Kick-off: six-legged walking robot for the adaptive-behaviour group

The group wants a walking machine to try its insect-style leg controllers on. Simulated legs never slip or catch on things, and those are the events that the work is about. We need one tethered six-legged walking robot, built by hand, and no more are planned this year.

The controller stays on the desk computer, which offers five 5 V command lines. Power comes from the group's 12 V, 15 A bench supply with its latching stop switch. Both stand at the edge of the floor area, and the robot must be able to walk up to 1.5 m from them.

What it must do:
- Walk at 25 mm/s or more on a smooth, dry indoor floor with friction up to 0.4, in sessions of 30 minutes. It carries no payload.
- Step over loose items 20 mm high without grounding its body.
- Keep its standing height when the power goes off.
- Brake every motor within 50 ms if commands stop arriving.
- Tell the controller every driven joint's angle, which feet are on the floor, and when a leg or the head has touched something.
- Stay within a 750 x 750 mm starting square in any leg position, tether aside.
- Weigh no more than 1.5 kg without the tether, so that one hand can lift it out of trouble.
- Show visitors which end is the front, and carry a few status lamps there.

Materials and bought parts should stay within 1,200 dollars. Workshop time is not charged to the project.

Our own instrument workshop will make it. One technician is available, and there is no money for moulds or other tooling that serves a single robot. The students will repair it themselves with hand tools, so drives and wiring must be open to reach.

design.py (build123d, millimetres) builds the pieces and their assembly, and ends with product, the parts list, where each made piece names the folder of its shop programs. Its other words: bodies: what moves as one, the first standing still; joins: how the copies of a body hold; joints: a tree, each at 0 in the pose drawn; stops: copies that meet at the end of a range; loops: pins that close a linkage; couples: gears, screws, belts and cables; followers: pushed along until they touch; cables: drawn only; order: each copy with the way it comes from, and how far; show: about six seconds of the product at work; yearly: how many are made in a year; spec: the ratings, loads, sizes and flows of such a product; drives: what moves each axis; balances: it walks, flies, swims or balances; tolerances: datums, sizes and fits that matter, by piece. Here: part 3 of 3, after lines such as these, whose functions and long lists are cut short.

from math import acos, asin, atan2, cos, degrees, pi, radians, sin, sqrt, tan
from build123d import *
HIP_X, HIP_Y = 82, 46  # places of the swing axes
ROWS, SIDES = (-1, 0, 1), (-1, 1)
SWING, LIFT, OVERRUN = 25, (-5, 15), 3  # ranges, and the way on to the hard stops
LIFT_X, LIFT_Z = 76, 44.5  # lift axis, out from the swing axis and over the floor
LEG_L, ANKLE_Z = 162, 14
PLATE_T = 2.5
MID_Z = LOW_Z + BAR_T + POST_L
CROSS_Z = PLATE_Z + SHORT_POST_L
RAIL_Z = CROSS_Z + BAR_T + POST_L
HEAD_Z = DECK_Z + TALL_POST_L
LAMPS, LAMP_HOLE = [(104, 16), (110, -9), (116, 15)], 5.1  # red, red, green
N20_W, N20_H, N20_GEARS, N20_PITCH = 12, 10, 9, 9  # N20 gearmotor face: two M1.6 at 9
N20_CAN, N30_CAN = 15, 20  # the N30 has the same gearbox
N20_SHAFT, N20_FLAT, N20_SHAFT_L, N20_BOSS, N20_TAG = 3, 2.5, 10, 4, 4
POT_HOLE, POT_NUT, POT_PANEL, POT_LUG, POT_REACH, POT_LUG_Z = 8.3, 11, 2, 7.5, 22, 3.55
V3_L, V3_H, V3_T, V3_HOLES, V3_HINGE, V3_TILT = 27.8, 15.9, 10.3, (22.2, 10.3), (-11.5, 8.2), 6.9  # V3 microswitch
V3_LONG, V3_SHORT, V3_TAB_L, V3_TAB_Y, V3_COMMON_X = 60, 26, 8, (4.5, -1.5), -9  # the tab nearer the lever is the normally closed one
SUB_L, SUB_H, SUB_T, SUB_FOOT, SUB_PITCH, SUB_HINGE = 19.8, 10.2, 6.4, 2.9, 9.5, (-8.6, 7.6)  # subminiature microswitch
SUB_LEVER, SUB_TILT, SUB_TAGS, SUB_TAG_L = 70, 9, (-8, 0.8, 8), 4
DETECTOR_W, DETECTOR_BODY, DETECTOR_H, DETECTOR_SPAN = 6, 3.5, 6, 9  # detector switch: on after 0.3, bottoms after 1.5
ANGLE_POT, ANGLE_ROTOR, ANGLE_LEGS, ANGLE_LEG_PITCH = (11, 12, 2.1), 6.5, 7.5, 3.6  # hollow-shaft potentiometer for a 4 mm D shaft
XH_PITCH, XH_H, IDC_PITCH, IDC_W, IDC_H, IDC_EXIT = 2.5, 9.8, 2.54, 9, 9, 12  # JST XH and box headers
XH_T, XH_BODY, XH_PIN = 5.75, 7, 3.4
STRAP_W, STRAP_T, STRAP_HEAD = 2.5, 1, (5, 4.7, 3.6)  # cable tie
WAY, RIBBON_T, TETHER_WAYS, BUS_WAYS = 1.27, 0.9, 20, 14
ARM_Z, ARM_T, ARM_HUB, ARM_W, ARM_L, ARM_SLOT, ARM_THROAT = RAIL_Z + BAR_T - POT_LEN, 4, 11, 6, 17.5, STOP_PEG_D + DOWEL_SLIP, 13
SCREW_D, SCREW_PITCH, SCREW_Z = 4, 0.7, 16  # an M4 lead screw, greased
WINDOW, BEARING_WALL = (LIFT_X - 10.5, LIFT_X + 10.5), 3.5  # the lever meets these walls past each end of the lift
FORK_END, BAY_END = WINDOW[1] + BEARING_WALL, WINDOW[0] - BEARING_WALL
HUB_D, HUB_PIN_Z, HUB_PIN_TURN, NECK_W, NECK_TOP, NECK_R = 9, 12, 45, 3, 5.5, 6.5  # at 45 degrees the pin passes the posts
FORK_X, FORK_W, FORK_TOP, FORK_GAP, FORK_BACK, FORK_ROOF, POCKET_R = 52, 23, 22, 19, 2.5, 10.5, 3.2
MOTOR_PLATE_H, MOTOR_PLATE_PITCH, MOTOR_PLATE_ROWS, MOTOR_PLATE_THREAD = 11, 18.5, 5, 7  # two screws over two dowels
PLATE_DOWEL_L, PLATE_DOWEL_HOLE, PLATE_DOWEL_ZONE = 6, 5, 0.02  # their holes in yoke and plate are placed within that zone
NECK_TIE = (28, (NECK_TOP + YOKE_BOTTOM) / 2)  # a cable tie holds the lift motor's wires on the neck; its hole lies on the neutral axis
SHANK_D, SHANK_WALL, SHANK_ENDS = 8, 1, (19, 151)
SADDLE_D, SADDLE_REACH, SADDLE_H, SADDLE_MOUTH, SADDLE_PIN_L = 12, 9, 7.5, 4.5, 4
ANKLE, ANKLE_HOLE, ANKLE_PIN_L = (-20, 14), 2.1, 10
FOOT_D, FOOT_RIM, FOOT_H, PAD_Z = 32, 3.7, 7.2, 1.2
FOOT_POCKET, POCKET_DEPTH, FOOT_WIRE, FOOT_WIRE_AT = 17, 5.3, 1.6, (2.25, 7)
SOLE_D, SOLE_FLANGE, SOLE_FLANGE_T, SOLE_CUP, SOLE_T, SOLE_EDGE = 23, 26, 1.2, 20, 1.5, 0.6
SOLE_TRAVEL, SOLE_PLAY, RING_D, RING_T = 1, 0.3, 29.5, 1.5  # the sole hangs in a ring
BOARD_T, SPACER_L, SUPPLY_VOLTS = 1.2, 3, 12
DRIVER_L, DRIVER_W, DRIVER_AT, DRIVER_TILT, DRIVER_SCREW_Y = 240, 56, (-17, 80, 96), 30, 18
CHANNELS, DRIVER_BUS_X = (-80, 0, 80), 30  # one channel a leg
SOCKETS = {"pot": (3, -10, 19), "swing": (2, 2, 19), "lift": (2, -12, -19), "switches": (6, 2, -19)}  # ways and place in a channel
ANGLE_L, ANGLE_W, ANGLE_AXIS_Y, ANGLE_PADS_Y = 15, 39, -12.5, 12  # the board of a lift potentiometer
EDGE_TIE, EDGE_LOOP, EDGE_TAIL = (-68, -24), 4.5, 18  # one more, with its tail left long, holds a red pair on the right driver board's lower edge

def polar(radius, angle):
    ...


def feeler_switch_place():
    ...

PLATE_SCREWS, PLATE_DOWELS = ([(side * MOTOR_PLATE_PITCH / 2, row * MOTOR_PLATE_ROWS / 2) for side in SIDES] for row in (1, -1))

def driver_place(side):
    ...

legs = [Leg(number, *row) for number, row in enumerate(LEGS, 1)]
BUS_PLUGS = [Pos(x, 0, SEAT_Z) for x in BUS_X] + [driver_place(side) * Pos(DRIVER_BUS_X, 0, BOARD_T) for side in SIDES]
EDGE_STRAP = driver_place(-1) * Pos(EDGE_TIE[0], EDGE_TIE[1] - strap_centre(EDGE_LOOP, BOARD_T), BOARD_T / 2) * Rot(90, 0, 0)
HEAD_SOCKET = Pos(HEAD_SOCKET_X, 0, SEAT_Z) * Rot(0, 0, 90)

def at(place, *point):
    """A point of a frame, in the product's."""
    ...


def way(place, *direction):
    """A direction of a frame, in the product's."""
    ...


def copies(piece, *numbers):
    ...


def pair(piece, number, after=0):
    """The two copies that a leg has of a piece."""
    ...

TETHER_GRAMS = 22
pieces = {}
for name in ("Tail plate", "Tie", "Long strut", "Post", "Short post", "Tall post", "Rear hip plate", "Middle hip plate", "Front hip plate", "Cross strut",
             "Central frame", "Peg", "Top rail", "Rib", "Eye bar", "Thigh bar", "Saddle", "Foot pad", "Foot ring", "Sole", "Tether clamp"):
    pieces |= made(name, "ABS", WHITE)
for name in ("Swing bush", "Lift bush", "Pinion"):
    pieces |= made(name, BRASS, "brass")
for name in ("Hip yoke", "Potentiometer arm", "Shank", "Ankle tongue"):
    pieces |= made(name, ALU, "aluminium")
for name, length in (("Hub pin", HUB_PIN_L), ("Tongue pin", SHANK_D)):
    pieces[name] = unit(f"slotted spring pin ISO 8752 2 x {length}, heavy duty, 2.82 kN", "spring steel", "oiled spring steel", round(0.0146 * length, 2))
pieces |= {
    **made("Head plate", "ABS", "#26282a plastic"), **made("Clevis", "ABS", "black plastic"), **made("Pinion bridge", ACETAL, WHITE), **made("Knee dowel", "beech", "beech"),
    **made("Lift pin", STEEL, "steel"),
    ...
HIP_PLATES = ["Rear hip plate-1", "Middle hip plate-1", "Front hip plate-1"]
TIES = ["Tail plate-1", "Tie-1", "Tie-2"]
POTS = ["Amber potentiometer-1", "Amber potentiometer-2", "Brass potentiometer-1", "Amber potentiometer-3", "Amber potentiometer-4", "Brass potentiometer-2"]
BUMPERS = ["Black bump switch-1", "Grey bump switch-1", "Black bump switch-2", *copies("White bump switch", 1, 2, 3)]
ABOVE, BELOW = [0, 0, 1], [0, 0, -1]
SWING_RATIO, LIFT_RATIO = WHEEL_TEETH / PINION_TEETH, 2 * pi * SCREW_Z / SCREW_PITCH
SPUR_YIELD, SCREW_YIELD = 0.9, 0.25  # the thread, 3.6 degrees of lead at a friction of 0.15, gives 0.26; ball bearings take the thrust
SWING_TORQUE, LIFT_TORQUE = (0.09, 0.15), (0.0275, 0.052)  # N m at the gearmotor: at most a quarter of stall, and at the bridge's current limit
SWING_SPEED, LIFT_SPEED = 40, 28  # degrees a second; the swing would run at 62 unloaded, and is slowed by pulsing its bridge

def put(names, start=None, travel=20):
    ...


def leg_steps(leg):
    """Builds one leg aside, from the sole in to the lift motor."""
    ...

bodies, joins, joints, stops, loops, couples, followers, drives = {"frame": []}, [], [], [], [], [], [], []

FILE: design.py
for leg in legs:
    n, name, flank = leg.number, leg.name, (leg.side + 1) // 2
    forward, lifting, outward = [0, 0, leg.lead], way(leg.hip, 0, -1, 0), way(leg.hip, 1, 0, 0)
    bodies |= {
        f"{name} hip": [f"{piece}-{n}" for piece in ("Hip yoke", "Swing shaft", "Swing wheel", "Stop peg", "Potentiometer arm", "Potentiometer shaft", "Hub set screw", "Lift motor", "Motor plate",
                                                     "Head bearing", "Nose bearing", "Angle board", "Lift potentiometer", "Limit switch")]
        + copies("Hub pin", n, n + 6) + copies("Cable tie", n, n + 6) + pair("Motor screw", n, 12) + [c for piece in ("Lift bush", "Plate screw", "Plate dowel", "Angle screw", "Limit screw") for c in pair(piece, n)],
        f"{name} pinion": [f"Swing motor shaft-{n}", f"Pinion-{n}"],
        f"{name} screw": [f"{piece}-{n}" for piece in ("Lead screw", "Lift motor shaft", "Head bearing ring", "Nose shim", "Nose bearing ring", "Nose nut")],
        f"{name} barrel": [f"Barrel nut-{n}"],
        f"{name} leg": [f"{piece}-{n}" for piece in ("Shank", "Knee dowel", "Lift lever", "Lift pin", "Lever set screw", "Lift potentiometer rotor", "Knee screw", "Trip screw", "Leg plug",
                                                     "Saddle", "Saddle pin", "Bump pin", "Bump screw", "Ankle tongue", "Tongue pin", "Ankle pin")]
        + [BUMPERS[n - 1]] + [c for piece in ("Thigh bar", "Drive pin", "Knee nut") for c in pair(piece, n)],
        f"{name} foot": [f"{piece}-{n}" for piece in ("Foot pad", "Clevis", "Foot ring", "Foot switch")],
        f"{name} sole": [f"Sole-{n}"],
        f"{name} foot button": [f"Foot button-{n}"],
        f"{name} limit lever": [f"Limit lever-{n}"],
        f"{name} bump lever": [f"Long lever-{n}"]}
    joints += [
        {"name": f"{name} swing", "type": "hinge", "on": "frame", "moves": f"{name} hip", "at": at(leg.hip, 0, 0, 0), "axis": forward, "range": [-SWING - leg.ahead, SWING - leg.ahead]},
        {"name": f"{name} swing rotor", "type": "hinge", "on": "frame", "moves": f"{name} pinion", "at": at(leg.rotor, 0, 0, 0), "axis": forward},
        {"name": f"{name} lift", "type": "hinge", "on": f"{name} hip", "moves": f"{name} leg", "at": at(leg.thigh, 0, 0, 0), "axis": lifting, "range": list(LIFT)},
        {"name": f"{name} lift rotor", "type": "hinge", "on": f"{name} hip", "moves": f"{name} screw", "at": at(leg.screw, 0, 0, 0), "axis": outward},
        {"name": f"{name} lift nut", "type": "slide", "on": f"{name} hip", "moves": f"{name} barrel", "at": at(leg.barrel, 0, 0, 0), "axis": way(leg.hip, -1, 0, 0)},
        {"name": f"{name} ankle", "type": "hinge", "on": f"{name} leg", "moves": f"{name} foot", "at": at(leg.foot, 0, 0, ANKLE_Z), "axis": lifting, "range": list(ANKLE), "holds_by": "load", "lifted": True},
        {"name": f"{name} sole", "type": "slide", "on": f"{name} foot", "moves": f"{name} sole", "at": at(leg.foot, 0, 0, SOLE_T), "axis": ABOVE, "range": [-SOLE_TRAVEL, 0],
         "holds_by": "load", "lifted": True},
        {"name": f"{name} foot button", "type": "slide", "on": f"{name} foot", "moves": f"{name} foot button", "at": at(leg.foot, 0, 0, SOLE_T), "axis": ABOVE, "range": [-SOLE_TRAVEL, 0]},
        {"name": f"{name} limit", "type": "hinge", "on": f"{name} hip", "moves": f"{name} limit lever", "at": at(leg.limit, *SUB_HINGE, SUB_T / 2), "axis": way(leg.limit, 0, 0, -1), "range": [0, SUB_TILT]},
        {"name": f"{name} bump", "type": "hinge", "on": f"{name} leg", "moves": f"{name} bump lever", "at": at(leg.bump, *V3_HINGE, V3_T / 2), "axis": way(leg.bump, 0, 0, -1), "range": [0, 6.8],
         "holds_by": "load"}]  # the switch's own spring holds its lever out until something pushes it
    couples += [{"follows": f"{name} swing rotor", "drive": f"{name} swing", "ratio": -SWING_RATIO, "between": [f"Pinion-{n}", f"Swing wheel-{n}"]},
                {"follows": f"{name} lift rotor", "drive": f"{name} lift nut", "ratio": 360 / SCREW_PITCH, "between": [f"Lead screw-{n}", f"Barrel nut-{n}"]}]
    loops += [{"between": [f"{name} leg", f"{name} barrel"], "at": at(leg.barrel, 0, 0, 0), "axis": lifting, "type": "slot", "along": way(leg.lever, 0, 0, 1)}]
    stops += [{"joint": f"{name} sole", "at": end, "between": [f"Sole-{n}", f"{piece}-{n}"]} for end, piece in ((0, "Foot pad"), (-SOLE_TRAVEL, "Foot ring"))]
    followers += [{"joint": f"{name} limit", "between": [f"Limit lever-{n}", f"Trip screw-{n}"], "toward": -1},
                  {"joint": f"{name} foot button", "between": [f"Foot button-{n}", f"Sole-{n}"], "toward": -1}]
    for kind, gain, (rated, peak), speed in (("Swing", SWING_RATIO * SPUR_YIELD, SWING_TORQUE, SWING_SPEED), ("Lift", LIFT_RATIO * SCREW_YIELD, LIFT_TORQUE, LIFT_SPEED)):
        drives += [{"joint": f"{name} {kind.lower()}", "by": [f"{kind} motor-{n}", f"{kind} motor shaft-{n}"], "rated": round(rated * gain, 2), "peak": round(peak * gain, 2),
                    "speed": speed, "brake": kind == "Lift"}]  # the lift has no brake of its own: its lead screw locks itself
    low, mid, tie_, plate = f"Long strut-{flank + 1}", f"Long strut-{flank + 3}", TIES[leg.row + 1], HIP_PLATES[leg.row + 1]
    joins += [[low, tie_, "glue"], [mid, plate, "glue"], [f"Rib-{n}", plate, "glue"], [f"Ankle tongue-{n}", f"Shank-{n}", "glue"],
              [f"Clevis-{n}", f"Foot pad-{n}", "glue"], [f"Foot ring-{n}", f"Foot pad-{n}", "glue"], [f"Foot switch-{n}", f"Clevis-{n}", "glue"],
              [f"Leg plug-{n}", pair("Thigh bar", n)[flank], "glue"], *[[f"{piece}-{n}", f"Shank-{n}", "glue"] for piece in ("Saddle", "Bump pin")]]
    pressed = {f"Swing bush-{n}": [low, tie_], f"Swing bush-{n + 6}": [mid, plate],
               f"Hub pin-{n}": [f"Hip yoke-{n}", f"Swing shaft-{n}"], f"Hub pin-{n + 6}": [f"Swing wheel-{n}", f"Swing shaft-{n}"], f"Stop peg-{n}": [f"Swing wheel-{n}"],
               f"Hip yoke-{n}": [*pair("Lift bush", n), *pair("Plate dowel", n), f"Head bearing-{n}", f"Nose bearing-{n}"],
               f"Ankle pin-{n}": [f"Ankle tongue-{n}"], f"Tongue pin-{n}": [f"Ankle tongue-{n}", f"Shank-{n}"], f"Saddle pin-{n}": [f"Saddle-{n}"],
               **{pin_: [f"Lift lever-{n}", *pair("Thigh bar", n)] for pin_ in pair("Drive pin", n)}}
    joins += [[one, other, "press"] for one, others in pressed.items() for other in others]
    joins += [[plug_, f"Driver board-{flank + 1}", "solder"] for plug_ in (*pair("Motor plug", n), f"Potentiometer plug-{n}", f"Switch plug-{n}")]
    joins += [[f"Lift potentiometer-{n}", f"Angle board-{n}", "solder"], [f"Cable tie-{n}", f"Angle board-{n}", "tie"], [f"Cable tie-{n + 6}", f"Hip yoke-{n}", "tie"]]
for corner in range(4):  # ABS to ABS is solvent bonded; metal and bought parts are held by epoxy
    flank, end = divmod(corner, 2)
    stack = [f"Long strut-{flank + 1}", f"Post-{corner + 1}", f"Long strut-{flank + 3}", f"Short post-{corner + 1}", f"Cross strut-{end + 1}", f"Post-{corner + 5}", f"Top rail-{flank + 1}"]
    joins += [[lower, upper, "glue"] for lower, upper in zip(stack, stack[1:])]
    joins += [[f"Peg-{corner + 1}", other, "glue"] for other in ("Central frame-1", f"Cross strut-{flank + 1}")]
for k in (1, 2):
    joins += [["Central frame-1", f"Cross strut-{k}", "glue"], [f"Tall post-{k}", "Front hip plate-1", "glue"], [f"Tall post-{k}", "Head plate-1", "glue"],
              [f"Peg-{k + 4}", "Eye bar-1", "glue"], [f"Peg-{k + 4}", f"Eye-{k}", "glue"], [f"Red lamp-{k}", "Head plate-1", "glue"],
              [f"Bus plug-{k}", "Interface board-1", "solder"], [f"Bus plug-{k + 2}", f"Driver board-{k}", "solder"]]
joins += [["Tall post-3", "Head plate-1", "glue"], ["Tall post-3", "Eye bar-1", "glue"], ["Green lamp-1", "Head plate-1", "glue"], ["Feeler-1", "Short lever-1", "solder"],
          ["Head plug-1", "Interface board-1", "solder"], ["Tether header-1", "Interface board-1", "solder"], ["Edge tie-1", "Driver board-1", "tie"],
          ["Tether-1", "Tether header-1", "press"],  # a plug in its header, pulled out by hand
          *[["Tether cord-1", other, "tie"] for other in ("Post-1", "Post-3", "Tether-1")]]
bodies["feeler"] = ["Short lever-1", "Feeler-1"]
joints += [{"name": "feeler", "type": "hinge", "on": "frame", "moves": "feeler", "at": at(feeler_switch_place(), *V3_HINGE, V3_T / 2), "axis": ABOVE, "range": [0, 6.8],
            "holds_by": "load"}]  # held out by the switch's own spring

SIX = range(1, 7)
order = [put(copies("Long strut", 1, 2)), put(copies("Swing bush", *SIX), ABOVE), put(TIES, BELOW), put(copies("Post", 1, 2, 3, 4), ABOVE),
         {"group": "interface", "steps": [put("Interface board-1"), put(["Tether header-1", "Bus plug-1", "Bus plug-2", "Head plug-1"], ABOVE)]},
         {"group": "middle tier", "steps": [
             put(copies("Long strut", 3, 4)), put(copies("Swing bush", *range(7, 13)), BELOW), put(HIP_PLATES, ABOVE),
             put(copies("Standoff", 1, 2, 3, 4), ABOVE), put(copies("Interface nut", 1, 2, 3, 4), BELOW, 10), put("@interface", ABOVE), put(copies("Interface screw", 1, 2, 3, 4), ABOVE),
             *[put([f"Swing motor-{n}", f"Swing motor shaft-{n}"], BELOW) for n in SIX], put(copies("Motor screw", *range(1, 13)), ABOVE), put(copies("Pinion", *SIX), ABOVE)]},
         put("@middle tier", ABOVE, 50)]
for leg in legs:
    n = leg.number
    order += [*leg_steps(leg), {"group": f"wheel {n}", "steps": [put(f"Swing wheel-{n}"), put(f"Swing shaft-{n}", BELOW), put(f"Hub pin-{n + 6}", way(leg.hip, 0, 1, 0)), put(f"Stop peg-{n}", ABOVE)]},
              put(f"@leg {n}", way(leg.hip, 1, 0, 0), 60), put(f"@wheel {n}", ABOVE, 60), put(f"Hub pin-{n}", way(leg.hip, *polar(1, HUB_PIN_TURN), 0), 30),
              put(f"Pinion bridge-{n}", ABOVE), put(pair("Bridge screw", n), BELOW)]
order += [put("Tether-1", ABOVE, 100), put("Tether clamp-1", ABOVE, 70), put(copies("Clamp screw", 1, 2), ABOVE), put(copies("Nut", 3, 4), BELOW),
          put(copies("Short post", 1, 2, 3, 4), ABOVE), put(copies("Cross strut", 1, 2), ABOVE), put(copies("Peg", 1, 2, 3, 4), ABOVE), put("Central frame-1", ABOVE),
          put(copies("Post", 5, 6, 7, 8), ABOVE)]
for flank, side in enumerate(SIDES):
    own = [leg.number for leg in legs if leg.side == side]
    order += [{"group": f"rail {flank + 1}", "steps": [put(f"Top rail-{flank + 1}"), *[put([POTS[n - 1], f"Potentiometer shaft-{n}"], ABOVE, 30) for n in own], put(copies("Potentiometer nut", *own), BELOW, 25)]},
              put(f"@rail {flank + 1}", ABOVE, 30)]
for leg in legs:
    order += [{"put": [f"Potentiometer arm-{leg.number}"], "path": [[0, 0, -2 * ARM_T], way(leg.hip, 30, 0, 0)]}, put(f"Hub set screw-{leg.number}", way(leg.hip, 1, 0, 0))]
order += [put(copies("Rib", *SIX), ABOVE, 10)]
for flank, side in enumerate(SIDES):
    own, normal = [leg.number for leg in legs if leg.side == side], way(driver_place(side), 0, 0, 1)
    sockets = [c for n in own for c in (*pair("Motor plug", n), f"Potentiometer plug-{n}", f"Switch plug-{n}")]
    order += [{"group": f"driver {flank + 1}", "steps": [put(f"Driver board-{flank + 1}"), put([*sockets, f"Bus plug-{flank + 3}"], normal)]},
              put(copies("Spacer", *range(1 + 6 * flank, 7 + 6 * flank)), normal, 10), {"put": [f"@driver {flank + 1}"], "path": [way(driver_place(side), 0, 0, 4), [0, 70 * side, 0]]},
              put(copies("Board screw", *range(1 + 6 * flank, 7 + 6 * flank)), normal)]
order += [{"group": "feeler", "steps": [put(["Feeler switch-1", "Short lever-1"]), put("Feeler-1", [1, 0, 0])]},
          {"group": "head", "steps": [
              put("Head plate-1"), put(["Red lamp-1", "Red lamp-2", "Green lamp-1"], BELOW), put("@feeler", ABOVE), put(copies("Feeler screw", 1, 2), ABOVE), put(copies("Nut", 1, 2), BELOW),
              put("Tall post-3", ABOVE), put("Eye bar-1", ABOVE), put(copies("Peg", 5, 6), ABOVE), put(copies("Eye", 1, 2), ABOVE)]},
          put(copies("Tall post", 1, 2), ABOVE), put("@head", ABOVE, 30), {"put": [*copies("Cable tie", *range(1, 13)), "Edge tie-1", "Tether cord-1"], "in_place": "tied"}]

# Supply: 12 V from a 15 A bench supply and its latching stop switch, first through the 5 A quick fuse in the tether's supply lead, at the bench
#   A short anywhere in the ribbon draws three times that fuse's rating, and blows it. Ways 1 to 6 carry 12 V (6 A) and 7 to 12 the return,
#   so 12 V meets ground at one web only, and no signal. The interface board has a 5 A fuse of its own, then a 3 A fuse for each bus ribbon (4 A).
#   With every motor at its limit a side takes 2.5 A; walking takes about 1.2 A in all, and leaves the motors 11.6 V.
# Logic: 5 V, 0.1 A from a regulator on each board. A supervisor holds each board in reset for 0.35 s after the supply comes on.
#   Each of the computer's five lines comes in through 1k and 100 pF, against crosstalk in the tether, and so that it can't feed a stopped robot's logic.
#   The watchdog on the interface board enables the bridges only from a command until 21 ms after it; then they short their motors.
#   The computer sets a motor's speed by pulsing its bridge between drive and brake, and stops each axis by its potentiometer.
# Ends of the lift: gates on the driver board brake the motor whatever the computer asks, and leave only the way back open. Upward the limit switch trips them,
#   its lever bent to open at 15 degrees; downward a comparator on the lift potentiometer, trimmed to -5. The leg runs on 0.8 of the 3.2 degrees to the yoke's wall.
# Each leg: two bridges on its driver board; a red pair to the swing motor and one, tied to the hip's neck, to the lift motor, within CURRENT_LIMITS;
#   three white wires from the swing potentiometer to the converter; a grey six-way ribbon to the lift potentiometer, the limit switch and the leg plug;
#   grey wires on to the bump switch, yellow ones to the foot switch. Limit and bump switches open when pressed, and the foot's closes.
# Head: five wires from the interface board to the feeler switch and the three lamps.
RED, PALE, GREY, YELLOW = "#9c2016 plastic", "#ece6d8 plastic", "#b4b9b8 plastic", "#d8a850 plastic"
MOTOR_WIRE, SIGNAL_WIRE, RIBBON_WIRE = 1.4, 1.3, 1.2
TWIST = 80  # loose wires wind round each other by so much from one point to the next
LOOPS = {  # the slack over each driver board: x, outward from the board's middle, height over it
    "right rear": {
        "pot": [(-116, -8, 24), (-122, 6, 22), (-104, 14, 28), (-88, -2, 26), (-108, -12, 32), (-84, -18, 32), (-62, -14, 28)],
        "swing": [(-104, -16, 25), (-122, -18, 24), (-126, -28, 24)],
        "lift": [(-98, 10, 28), (-76, -14, 34), (-50, -24, 26), (-46, -4, 18), (-56, 18, 12), (-70, 30, 5)],
        "switches": [(-88, 15, 23), (-66, 11, 19), (-62, 21, 14), (-84, 24, 16), (-112, 22, 16), (-134, 18, 12), (-148, 24, 0)]},
    "right middle": {
        "pot": [(-30, -6, 25), (-32, 10, 25), (-14, 16, 28), (6, 16, 28), (12, -4, 26), (-8, 0, 32), (-14, -10, 34)],
        "swing": [(-10, -14, 25), (8, -16, 30), (26, -24, 26), (4, -24, 32), (-14, -22, 34), (-30, -28, 24)],
        "lift": [(-26, 8, 27), (-6, 2, 20), (-20, -8, 18), (-40, 2, 20), (-44, 20, 14)],
        "switches": [(-6, 16, 22), (14, 14, 19), (18, 24, 13), (-6, 26, 15), (-34, 25, 15), (-32, 36, 6)]},
    "right front": {
        "pot": [(46, -8, 24), (38, 8, 20), (56, 18, 28), (70, 0, 24), (48, -2, 32), (62, 14, 36), (82, -6, 30)],
        "swing": [(62, -6, 25), (56, 18, 18), (34, 18, 20), (26, 2, 26), (46, -8, 30), (36, -28, 18)],
        "lift": [(58, 8, 26), (74, 0, 18), (94, 14, 14), (108, -6, 16), (126, 8, 12), (114, 26, 10), (88, 27, 12)],
        "switches": [(70, 10, 25), (84, -18, 28), (104, -38, 22), (130, -46, 8), (146, -34, -4), (136, -16, -12)]},
    "left rear": {
        "pot": [(-116, 14, 28), (-130, -8, 34), (-120, -34, 36), (-96, -30, 42), (-88, -4, 44), (-110, 4, 42), (-124, -16, 44), (-104, -26, 50), (-84, -14, 50), (-66, -8, 34)],
        "swing": [(-100, 20, 32), (-112, -2, 50), (-90, -6, 54), (-76, -18, 42), (-96, -24, 26)],
        "lift": [(-104, -12, 28), (-86, -8, 24), (-70, -16, 34), (-56, -6, 34), (-54, 12, 26), (-58, 26, 14)],
        "switches": [(-92, -14, 27), (-78, -4, 40), (-94, 4, 50), (-118, -4, 46), (-136, 6, 30), (-146, 20, 8)]},
    "left middle": {
        "pot": [(-34, 16, 26), (-48, 0, 30), (-38, -18, 32), (-18, -6, 38), (-30, 8, 34), (-40, -8, 40), (-20, -14, 42), (-2, 6, 36), (6, -6, 34)],
        "swing": [(-8, 17, 28), (16, 2, 42), (12, -16, 38), (-6, -20, 42), (-26, -22, 34)],
        "lift": [(-26, -14, 26), (-10, -4, 26), (-20, 8, 30), (-40, 16, 28), (-52, 24, 16)],
        "switches": [(-16, -14, 25), (-40, -14, 24), (-56, -2, 32), (-40, 2, 42), (-16, 8, 36), (-4, 28, 18), (-22, 35, 4)]},
    "left front": {
        "pot": [(48, 14, 27), (40, -8, 28), (56, -18, 36), (70, -6, 34), (84, -18, 42), (108, -30, 44), (120, -21, 42), (100, -14, 40)],
        "swing": [(68, 19, 30), (66, 4, 48), (44, 4, 50), (27, 0, 42), (26, -14, 30), (44, -22, 24)],
        "lift": [(54, -14, 28), (62, -6, 42), (80, 8, 56), (95, -5, 52), (88, -8, 30), (74, 0, 24), (82, 24, 18)],
        "switches": [(70, -13, 26), (76, -4, 42), (92, -8, 36), (110, -2, 24), (122, 10, 8)]}}

STRAYS = {
    "right rear": (3, [(-66, -104, 92), (-88, -114, 76), (-116, -116, 74), (-124, -100, 72)]),
    "right front": (4, [(134, -19, 92), (149, -19, 88), (159, -33, 86), (151, -49, 86), (136, -54, 86)])}
BUS_LOOPS = {  # round the tail to the driver boards: place, and the way across the ribbon
    -1: [((-88, 0, 101), (0, 1, 0)), ((-112, -7, 106), (0, 2, 1)), ((-140, -27, 109), (0, 0, 1)), ((-157, -56, 108), (0, 0, 1)), ((-146, -78, 106), (0, 1, 2))],
    1: [((-78, 2, 108), (0, 1, 0)), ((-108, 10, 116), (0, 2, -1)), ((-144, 26, 115), (0, 0, -1)), ((-165, 56, 112), (0, 0, -1)), ((-150, 82, 106), (0, 1, -2))]}
cables = []


def spot(body, place, point, heading=None):
    return body, Vector(at(place, *point)), heading and Vector(way(place, *heading))


def wire(d, finish, *spots):
    """A wire through the spots; where none is given, it heads from the spot before to the one after."""
    through = []
    for k, (body, point, heading) in enumerate(spots):
        if not heading:
            heading = (point - spots[k - 1][1]).normalized() + (spots[k + 1][1] - point).normalized()
        through.append([body, [round(v, 2) for v in point], [round(v, 3) for v in heading.normalized()]])
    cables.append({"d": d, "finish": finish, "through": through})


def harness(leg):
    side, lead, x0 = leg.side, leg.lead, leg.row * HIP_X
    hip, limb, foot = (f"{leg.name} {link}" for link in ("hip", "leg", "foot"))

    def on_board(x, out, high):
        return spot("frame", driver_place(side), (x - DRIVER_AT[0], side * out, high))

    def on_flank(x, out, z):
        return spot("frame", Pos(), (x, side * out, z))

    def from_socket(kind, k, apart, twist=TWIST):
        """Way k of a plug, and its loop over the board, apart from its neighbours."""
        off = k - (SOCKETS[kind][0] - 1) / 2
        spots = [spot("frame", leg.socket(kind), (off * XH_PITCH, 0, XH_H), (0, 0, 1))]
        for turn, (x, out, high) in enumerate(LOOPS[leg.name][kind]):
            along, across = polar(off * apart, turn * twist if twist else 70)
            spots.append(on_board(x + along, out + across, high + (2 * off if twist else 0)))
        return spots

    for k in range(3):
        lug = (k - 1) * POT_LUG
        wire(SIGNAL_WIRE, PALE, *from_socket("pot", k, 5), spot("frame", leg.pot, (lug, -POT_REACH, -POT_LUG_Z), (0, 1, 0)))
    for k, tag in enumerate((-N20_TAG, N20_TAG)):
        drop, tail = x0 - 24 + 2 * k, -N20_GEARS - N20_CAN - 3
        beside_motor = spot("frame", leg.swing_motor, (0, 17.5 + 2 * k, 0)) if leg.row >= 0 else on_flank(drop, HIP_Y - 18, MID_Z - 6)
        wire(MOTOR_WIRE, RED, *from_socket("swing", k, 5), on_flank(drop, HIP_Y + 7, RAIL_Z - 4.5), on_flank(drop, HIP_Y - 11, CROSS_Z + 12), beside_motor,
             spot("frame", leg.swing_motor, (tag, 7, tail - 7), (0, -1, 0)), spot("frame", leg.swing_motor, (tag, 0, tail), (0, 0, 1)))
        edge, tail = LOOPS[leg.name]["lift"][-1][0] - 6 + 2 * k, -N20_GEARS - N30_CAN - 3
        lane, lying = (k - 0.5) * MOTOR_WIRE, NECK_TOP + MOTOR_WIRE / 2
        if leg.name == "right rear":  # through the tie on the board's edge, and on in a slack curl for the swing
            over_edge = [*[spot("frame", EDGE_STRAP, (end * STRAP_W, lane, (EDGE_LOOP - MOTOR_WIRE) / 2 - 0.2), (-1, 0, 0)) for end in (1, -1)],
                         on_board(-94 - lane, DRIVER_W / 2 + 3, -5), on_board(-84, DRIVER_W / 2 + 3, -13 - 1.5 * lane), on_board(-80 + 1.5 * lane, DRIVER_W / 2 - 2, -22)]
        else:
            over_edge = [on_board(edge, DRIVER_W / 2 + 8, -3), on_board(edge, DRIVER_W / 2 - 2, -17)]
        wire(MOTOR_WIRE, RED, *from_socket("lift", k, 5), *over_edge, spot(hip, leg.hip, (NECK_TIE[0] + 12 - leg.fed * lane, leg.fed * 14, lying + 2), (0, -leg.fed, -0.3)),
             *[spot(hip, leg.hip, (NECK_TIE[0] + end * STRAP_W, lane, lying), (-1, 0, 0)) for end in (1, -1)], spot(hip, leg.hip, (16, 2 * lane, lying), (-1, 0, 0)),
             spot(hip, leg.hip, (10, 0.7 * tag, (lying + SCREW_Z) / 2), (0, 0, 1)), spot(hip, leg.lift_motor, (tag, 0, tail), (0, 0, 1)))
    common, _, closed = [(x, -SUB_FOOT - SUB_TAG_L, SUB_T / 2) for x in SUB_TAGS]
    plug_in = [spot(limb, leg.plug, (lead * (k - 1) * XH_PITCH, 0, XH_H), (0, 0, -1)) for k in range(3)]
    plug_out = [spot(limb, leg.plug, (lead * (k - 1) * XH_PITCH, 0, -XH_PIN), (0, 0, -1)) for k in range(3)]

    def to_pad(k):
        """Ground takes the pad nearest the body, so that on both sides the signal falls as the leg goes down."""
        x = lead * (k - 1) * ANGLE_LEG_PITCH
        return [spot(hip, leg.angle_board, (x, ANGLE_PADS_Y + 2.5, -6)), spot(hip, leg.angle_board, (x, ANGLE_PADS_Y, 0), (0, 0, 1))]

    for k in range(SOCKETS["switches"][0]):  # foot, bump, limit, ground, lift angle, 5 V
        layer, lane = divmod(k, 3)  # the ribbon is folded in two where it is tied
        tied = [spot(hip, leg.strap, (lead * end * STRAP_W, (layer + 0.4) * WAY, (1 - lane) * WAY), (lead, 0, 0)) for end in SIDES]
        if k < 2:
            end = [spot(hip, leg.hip, (FORK_END + 2, -lead * (13 - k * WAY), FORK_TOP + 9)), spot(limb, leg.thigh, (28, -lead * 13, 5 + k * WAY)), plug_in[k]]
        else:
            end = [spot(hip, leg.hip, (LIFT_X + 10, -lead * 6, FORK_TOP + 5 + k)), *([spot(hip, leg.limit, closed if k == 2 else common, (0, 1, 0))] if k < 4 else to_pad(k - 3))]
        loop = from_socket("switches", k, 1.5, 0)
        if k == 0 and leg.name in STRAYS:
            shared, points = STRAYS[leg.name]
            loop = loop[:1 + shared] + [spot("frame", Pos(), point) for point in points]
        wire(RIBBON_WIRE, GREY, *loop, *tied, *end)
    ground = spot(hip, leg.limit, common, (0, -1, 0))
    wire(RIBBON_WIRE, GREY, ground, spot(hip, leg.hip, (LIFT_X + 4, lead * 4, FORK_TOP + 9)), spot(hip, leg.hip, (FORK_END + 4, -lead * 6, FORK_TOP + 5)), spot(limb, leg.thigh, (28, -lead * 13, 8)), plug_in[2])
    wire(RIBBON_WIRE, GREY, ground, spot(hip, leg.hip, (LIFT_X - 6, 0, FORK_TOP + 7)), *to_pad(0))
    beside, past_saddle = SADDLE_D / 2 + 1.2, SADDLE_REACH + 1.5
    wire(RIBBON_WIRE, GREY, plug_out[1], spot(limb, leg.thigh, (65, -lead * 13.5, 0.5)), spot(limb, leg.thigh, (82, -lead * beside, 1), (1, 0, 0)), spot(limb, leg.thigh, (114, -lead * past_saddle, 1.5), (1, 0, 0)),
         spot(limb, leg.thigh, (127, -lead * past_saddle, 3)), spot(limb, leg.bump, (V3_L / 2 + V3_TAB_L + 6, V3_TAB_Y[1], V3_T / 2), (0, 1, 0)),
         spot(limb, leg.bump, (V3_L / 2 + V3_TAB_L, V3_TAB_Y[0], V3_T / 2), (-1, 0, 0)))
    wire(RIBBON_WIRE, GREY, plug_out[2], spot(limb, leg.thigh, (65, -lead * 13.5, 2.5)), spot(limb, leg.thigh, (82, -lead * 12, 5)), spot(limb, leg.bump, (V3_COMMON_X - 0.25, -V3_H / 2 - 4, V3_T / 2), (1, 0, 0)))

    def into_foot(hand):
        """Down through the pad, and on to the end of one of the switch's two strips."""
        x, y, roof = hand * FOOT_WIRE_AT[0], hand * FOOT_WIRE_AT[1], PAD_Z + POCKET_DEPTH
        return [spot(limb, leg.thigh, (SHANK_ENDS[1] - 4, hand * 7, 2)), spot(foot, leg.foot, (x, y, PAD_Z + FOOT_H + 1), (0, 0, -1)), spot(foot, leg.foot, (x, y, roof), (0, 0, -1)),
                spot(foot, leg.foot, (x, hand * (DETECTOR_SPAN / 2 - 0.5), roof - 0.8), (0, -hand, 0))]

    wire(1, YELLOW, spot(limb, leg.bump, (V3_COMMON_X + 0.25, -V3_H / 2 - 4, V3_T / 2), (1, 0, 0)), spot(limb, leg.thigh, (128, -lead * 14, 7)), *into_foot(-lead))
    wire(1, YELLOW, plug_out[0], spot(limb, leg.thigh, (64, -lead * 14.5, -3)), spot(limb, leg.thigh, (76, -lead * 8, -5)), spot(limb, leg.thigh, (84, lead * 3, -5.5)), spot(limb, leg.thigh, (95, lead * beside, -1), (1, 0, 0)),
         spot(limb, leg.thigh, (128, lead * beside, -1), (1, 0, 0)), *into_foot(lead))


for leg in legs:
    harness(leg)
for flank, side in enumerate(SIDES):
    for k in range(BUS_WAYS):
        off = (k - (BUS_WAYS - 1) / 2) * WAY
        wire(RIBBON_WIRE, GREY if k else RED, spot("frame", BUS_PLUGS[flank], (0, -off, IDC_EXIT + 2.5), (0, 0, 1)),
             *[spot("frame", Pos(point), Vector(across).normalized() * -off) for point, across in BUS_LOOPS[side]],
             spot("frame", driver_place(side), (CHANNELS[0] - 20, -off - side * 3, 9), (1, 0, 0)), spot("frame", driver_place(side), (CHANNELS[1] - 10, -off - side * 3, 11), (1, 0, 0)),
             spot("frame", BUS_PLUGS[flank + 2], (-3, -off, IDC_EXIT), (1, 0, 0)))


def lamp_lead(number, pole, heading):
    return spot("frame", Pos(*LAMPS[number], HEAD_Z - 1), (pole * 1.25, 0, -4), heading)


def to_head(k, *points):
    return [spot("frame", HEAD_SOCKET, ((k - 2) * XH_PITCH, 0, XH_H), (0, 0, 1)), *[spot("frame", Pos(), point) for point in points]]


FEELER_COMMON = (V3_COMMON_X, -V3_H / 2 - 5, V3_T / 2 - 2.4)
wire(SIGNAL_WIRE, GREY, *to_head(0, (24, -6, 106), (60, -4, 118), (82, 3, 132), (105, 4, 142), (120, -12, 146)), spot("frame", feeler_switch_place(), FEELER_COMMON, (0, 0, 1)))
wire(SIGNAL_WIRE, GREY, *to_head(1, (24, 10, 108), (53, 29, 128), (66, 36, 141), (87, 48, 146), (114, 52, 150), (130, 34, 146)),
     spot("frame", feeler_switch_place(), (V3_L / 2 + 5, V3_TAB_Y[1], V3_T / 2 - 2.4), (0, 0, 1)))
wire(SIGNAL_WIRE, RED, *to_head(2, (0, -5, 100), (-24, -13, 99), (-44, -8, 104), (-55, -19, 104), (-60, -6, 104), (-53, 26, 106), (8, 22, 110), (46, 31, 111), (64, 30, 126), (75, 36, 146), (77, 14, 142), (74, -16, 136), (88, -28, 126), (102, -22, 109)), lamp_lead(1, -1, (0, 0, 1)))
wire(SIGNAL_WIRE, RED, *to_head(3, (24, 14, 112), (60, 14, 126), (99, 26, 146), (113, 17, 200), (130, 15, 219), (146, 8, 216), (153, 1, 198), (146, 2, 170), (138, 18, 158), (134, 30, 138), (116, 29, 112)), lamp_lead(0, -1, (0, 0, 1)))
wire(SIGNAL_WIRE, PALE, *to_head(4, (22, 16, 116), (50, 32, 132), (68, 42, 144), (90, 52, 147), (116, 56, 146), (126, 38, 124), (120, 24, 108)), lamp_lead(2, -1, (0, 0, 1)))
wire(SIGNAL_WIRE, GREY, spot("frame", feeler_switch_place(), (V3_COMMON_X, -V3_H / 2 - V3_TAB_L, V3_T / 2), (0, -1, 0)),
     spot("frame", Pos(), (122, -30, 122)), spot("frame", Pos(), (116, -20, 108)), lamp_lead(1, 1, (0, 0, 1)))
wire(SIGNAL_WIRE, GREY, lamp_lead(1, 1, (0, 0, -1)), spot("frame", Pos(), (108, 3, 108)), lamp_lead(0, 1, (0, 0, 1)))
wire(SIGNAL_WIRE, GREY, lamp_lead(0, 1, (0, 0, -1)), spot("frame", Pos(), (111, 15.5, 111)), lamp_lead(2, 1, (0, 0, 1)))

TRIPODS = [legs[0::2], legs[1::2]]
STRIDE, STEP_UP = 12, 10
SQUARER = 10  # walking ahead, the corner legs stride so much nearer to square than neutral, which keeps their sideways scrub small


def stride(swinging, standing):
    """One tripod is lifted, swings forward and is set down, while the other pushes the body on."""
    swing = {f"{leg.name} swing": sense * STRIDE - leg.row * SQUARER - leg.ahead for tripod, sense in ((swinging, 1), (standing, -1)) for leg in tripod}
    return [{"move": {f"{leg.name} lift": STEP_UP for leg in swinging}, "seconds": 0.55}, {"move": swing, "seconds": 1.3},
            {"move": {f"{leg.name} lift": 0 for leg in swinging}, "seconds": 0.55}]


tolerances = {  # the dowels are placed from the seat that they line up: the lead screw's bearings in the yoke, the motor's boss in the plate
    "Hip yoke": {"datums": [[FORK_X, MOTOR_PLATE_PITCH / 2, SCREW_Z], [BAY_END + BEARING_WALL / 2, 0, SCREW_Z]],
                 "features": [{"at": [FORK_X + PLATE_DOWEL_HOLE / 2, y, SCREW_Z + z], "size": "H7", "position": PLATE_DOWEL_ZONE} for y, z in PLATE_DOWELS]},
    "Motor plate": {"datums": [[MOTOR_PLATE_PITCH / 2, 0, PLATE_T], [0, 0, PLATE_T / 2]],
                    "features": [{"at": [x, y, PLATE_T / 2], "size": "H7", "position": PLATE_DOWEL_ZONE} for x, y in PLATE_DOWELS]}}

product = {
    "name": "Six-legged walking robot",
    "yearly": 1,  # a one-off
    "pieces": pieces, "bodies": bodies, "joins": joins, "joints": joints, "stops": stops, "loops": loops, "couples": couples, "followers": followers, "drives": drives,
    "balances": True,
    "cables": cables,
    "order": order,
    "tolerances": tolerances,
    "show": stride(*TRIPODS) + stride(*TRIPODS[::-1]) + stride(*TRIPODS),
    "spec": {"grams": 1100 + TETHER_GRAMS, "volts": SUPPLY_VOLTS},
}
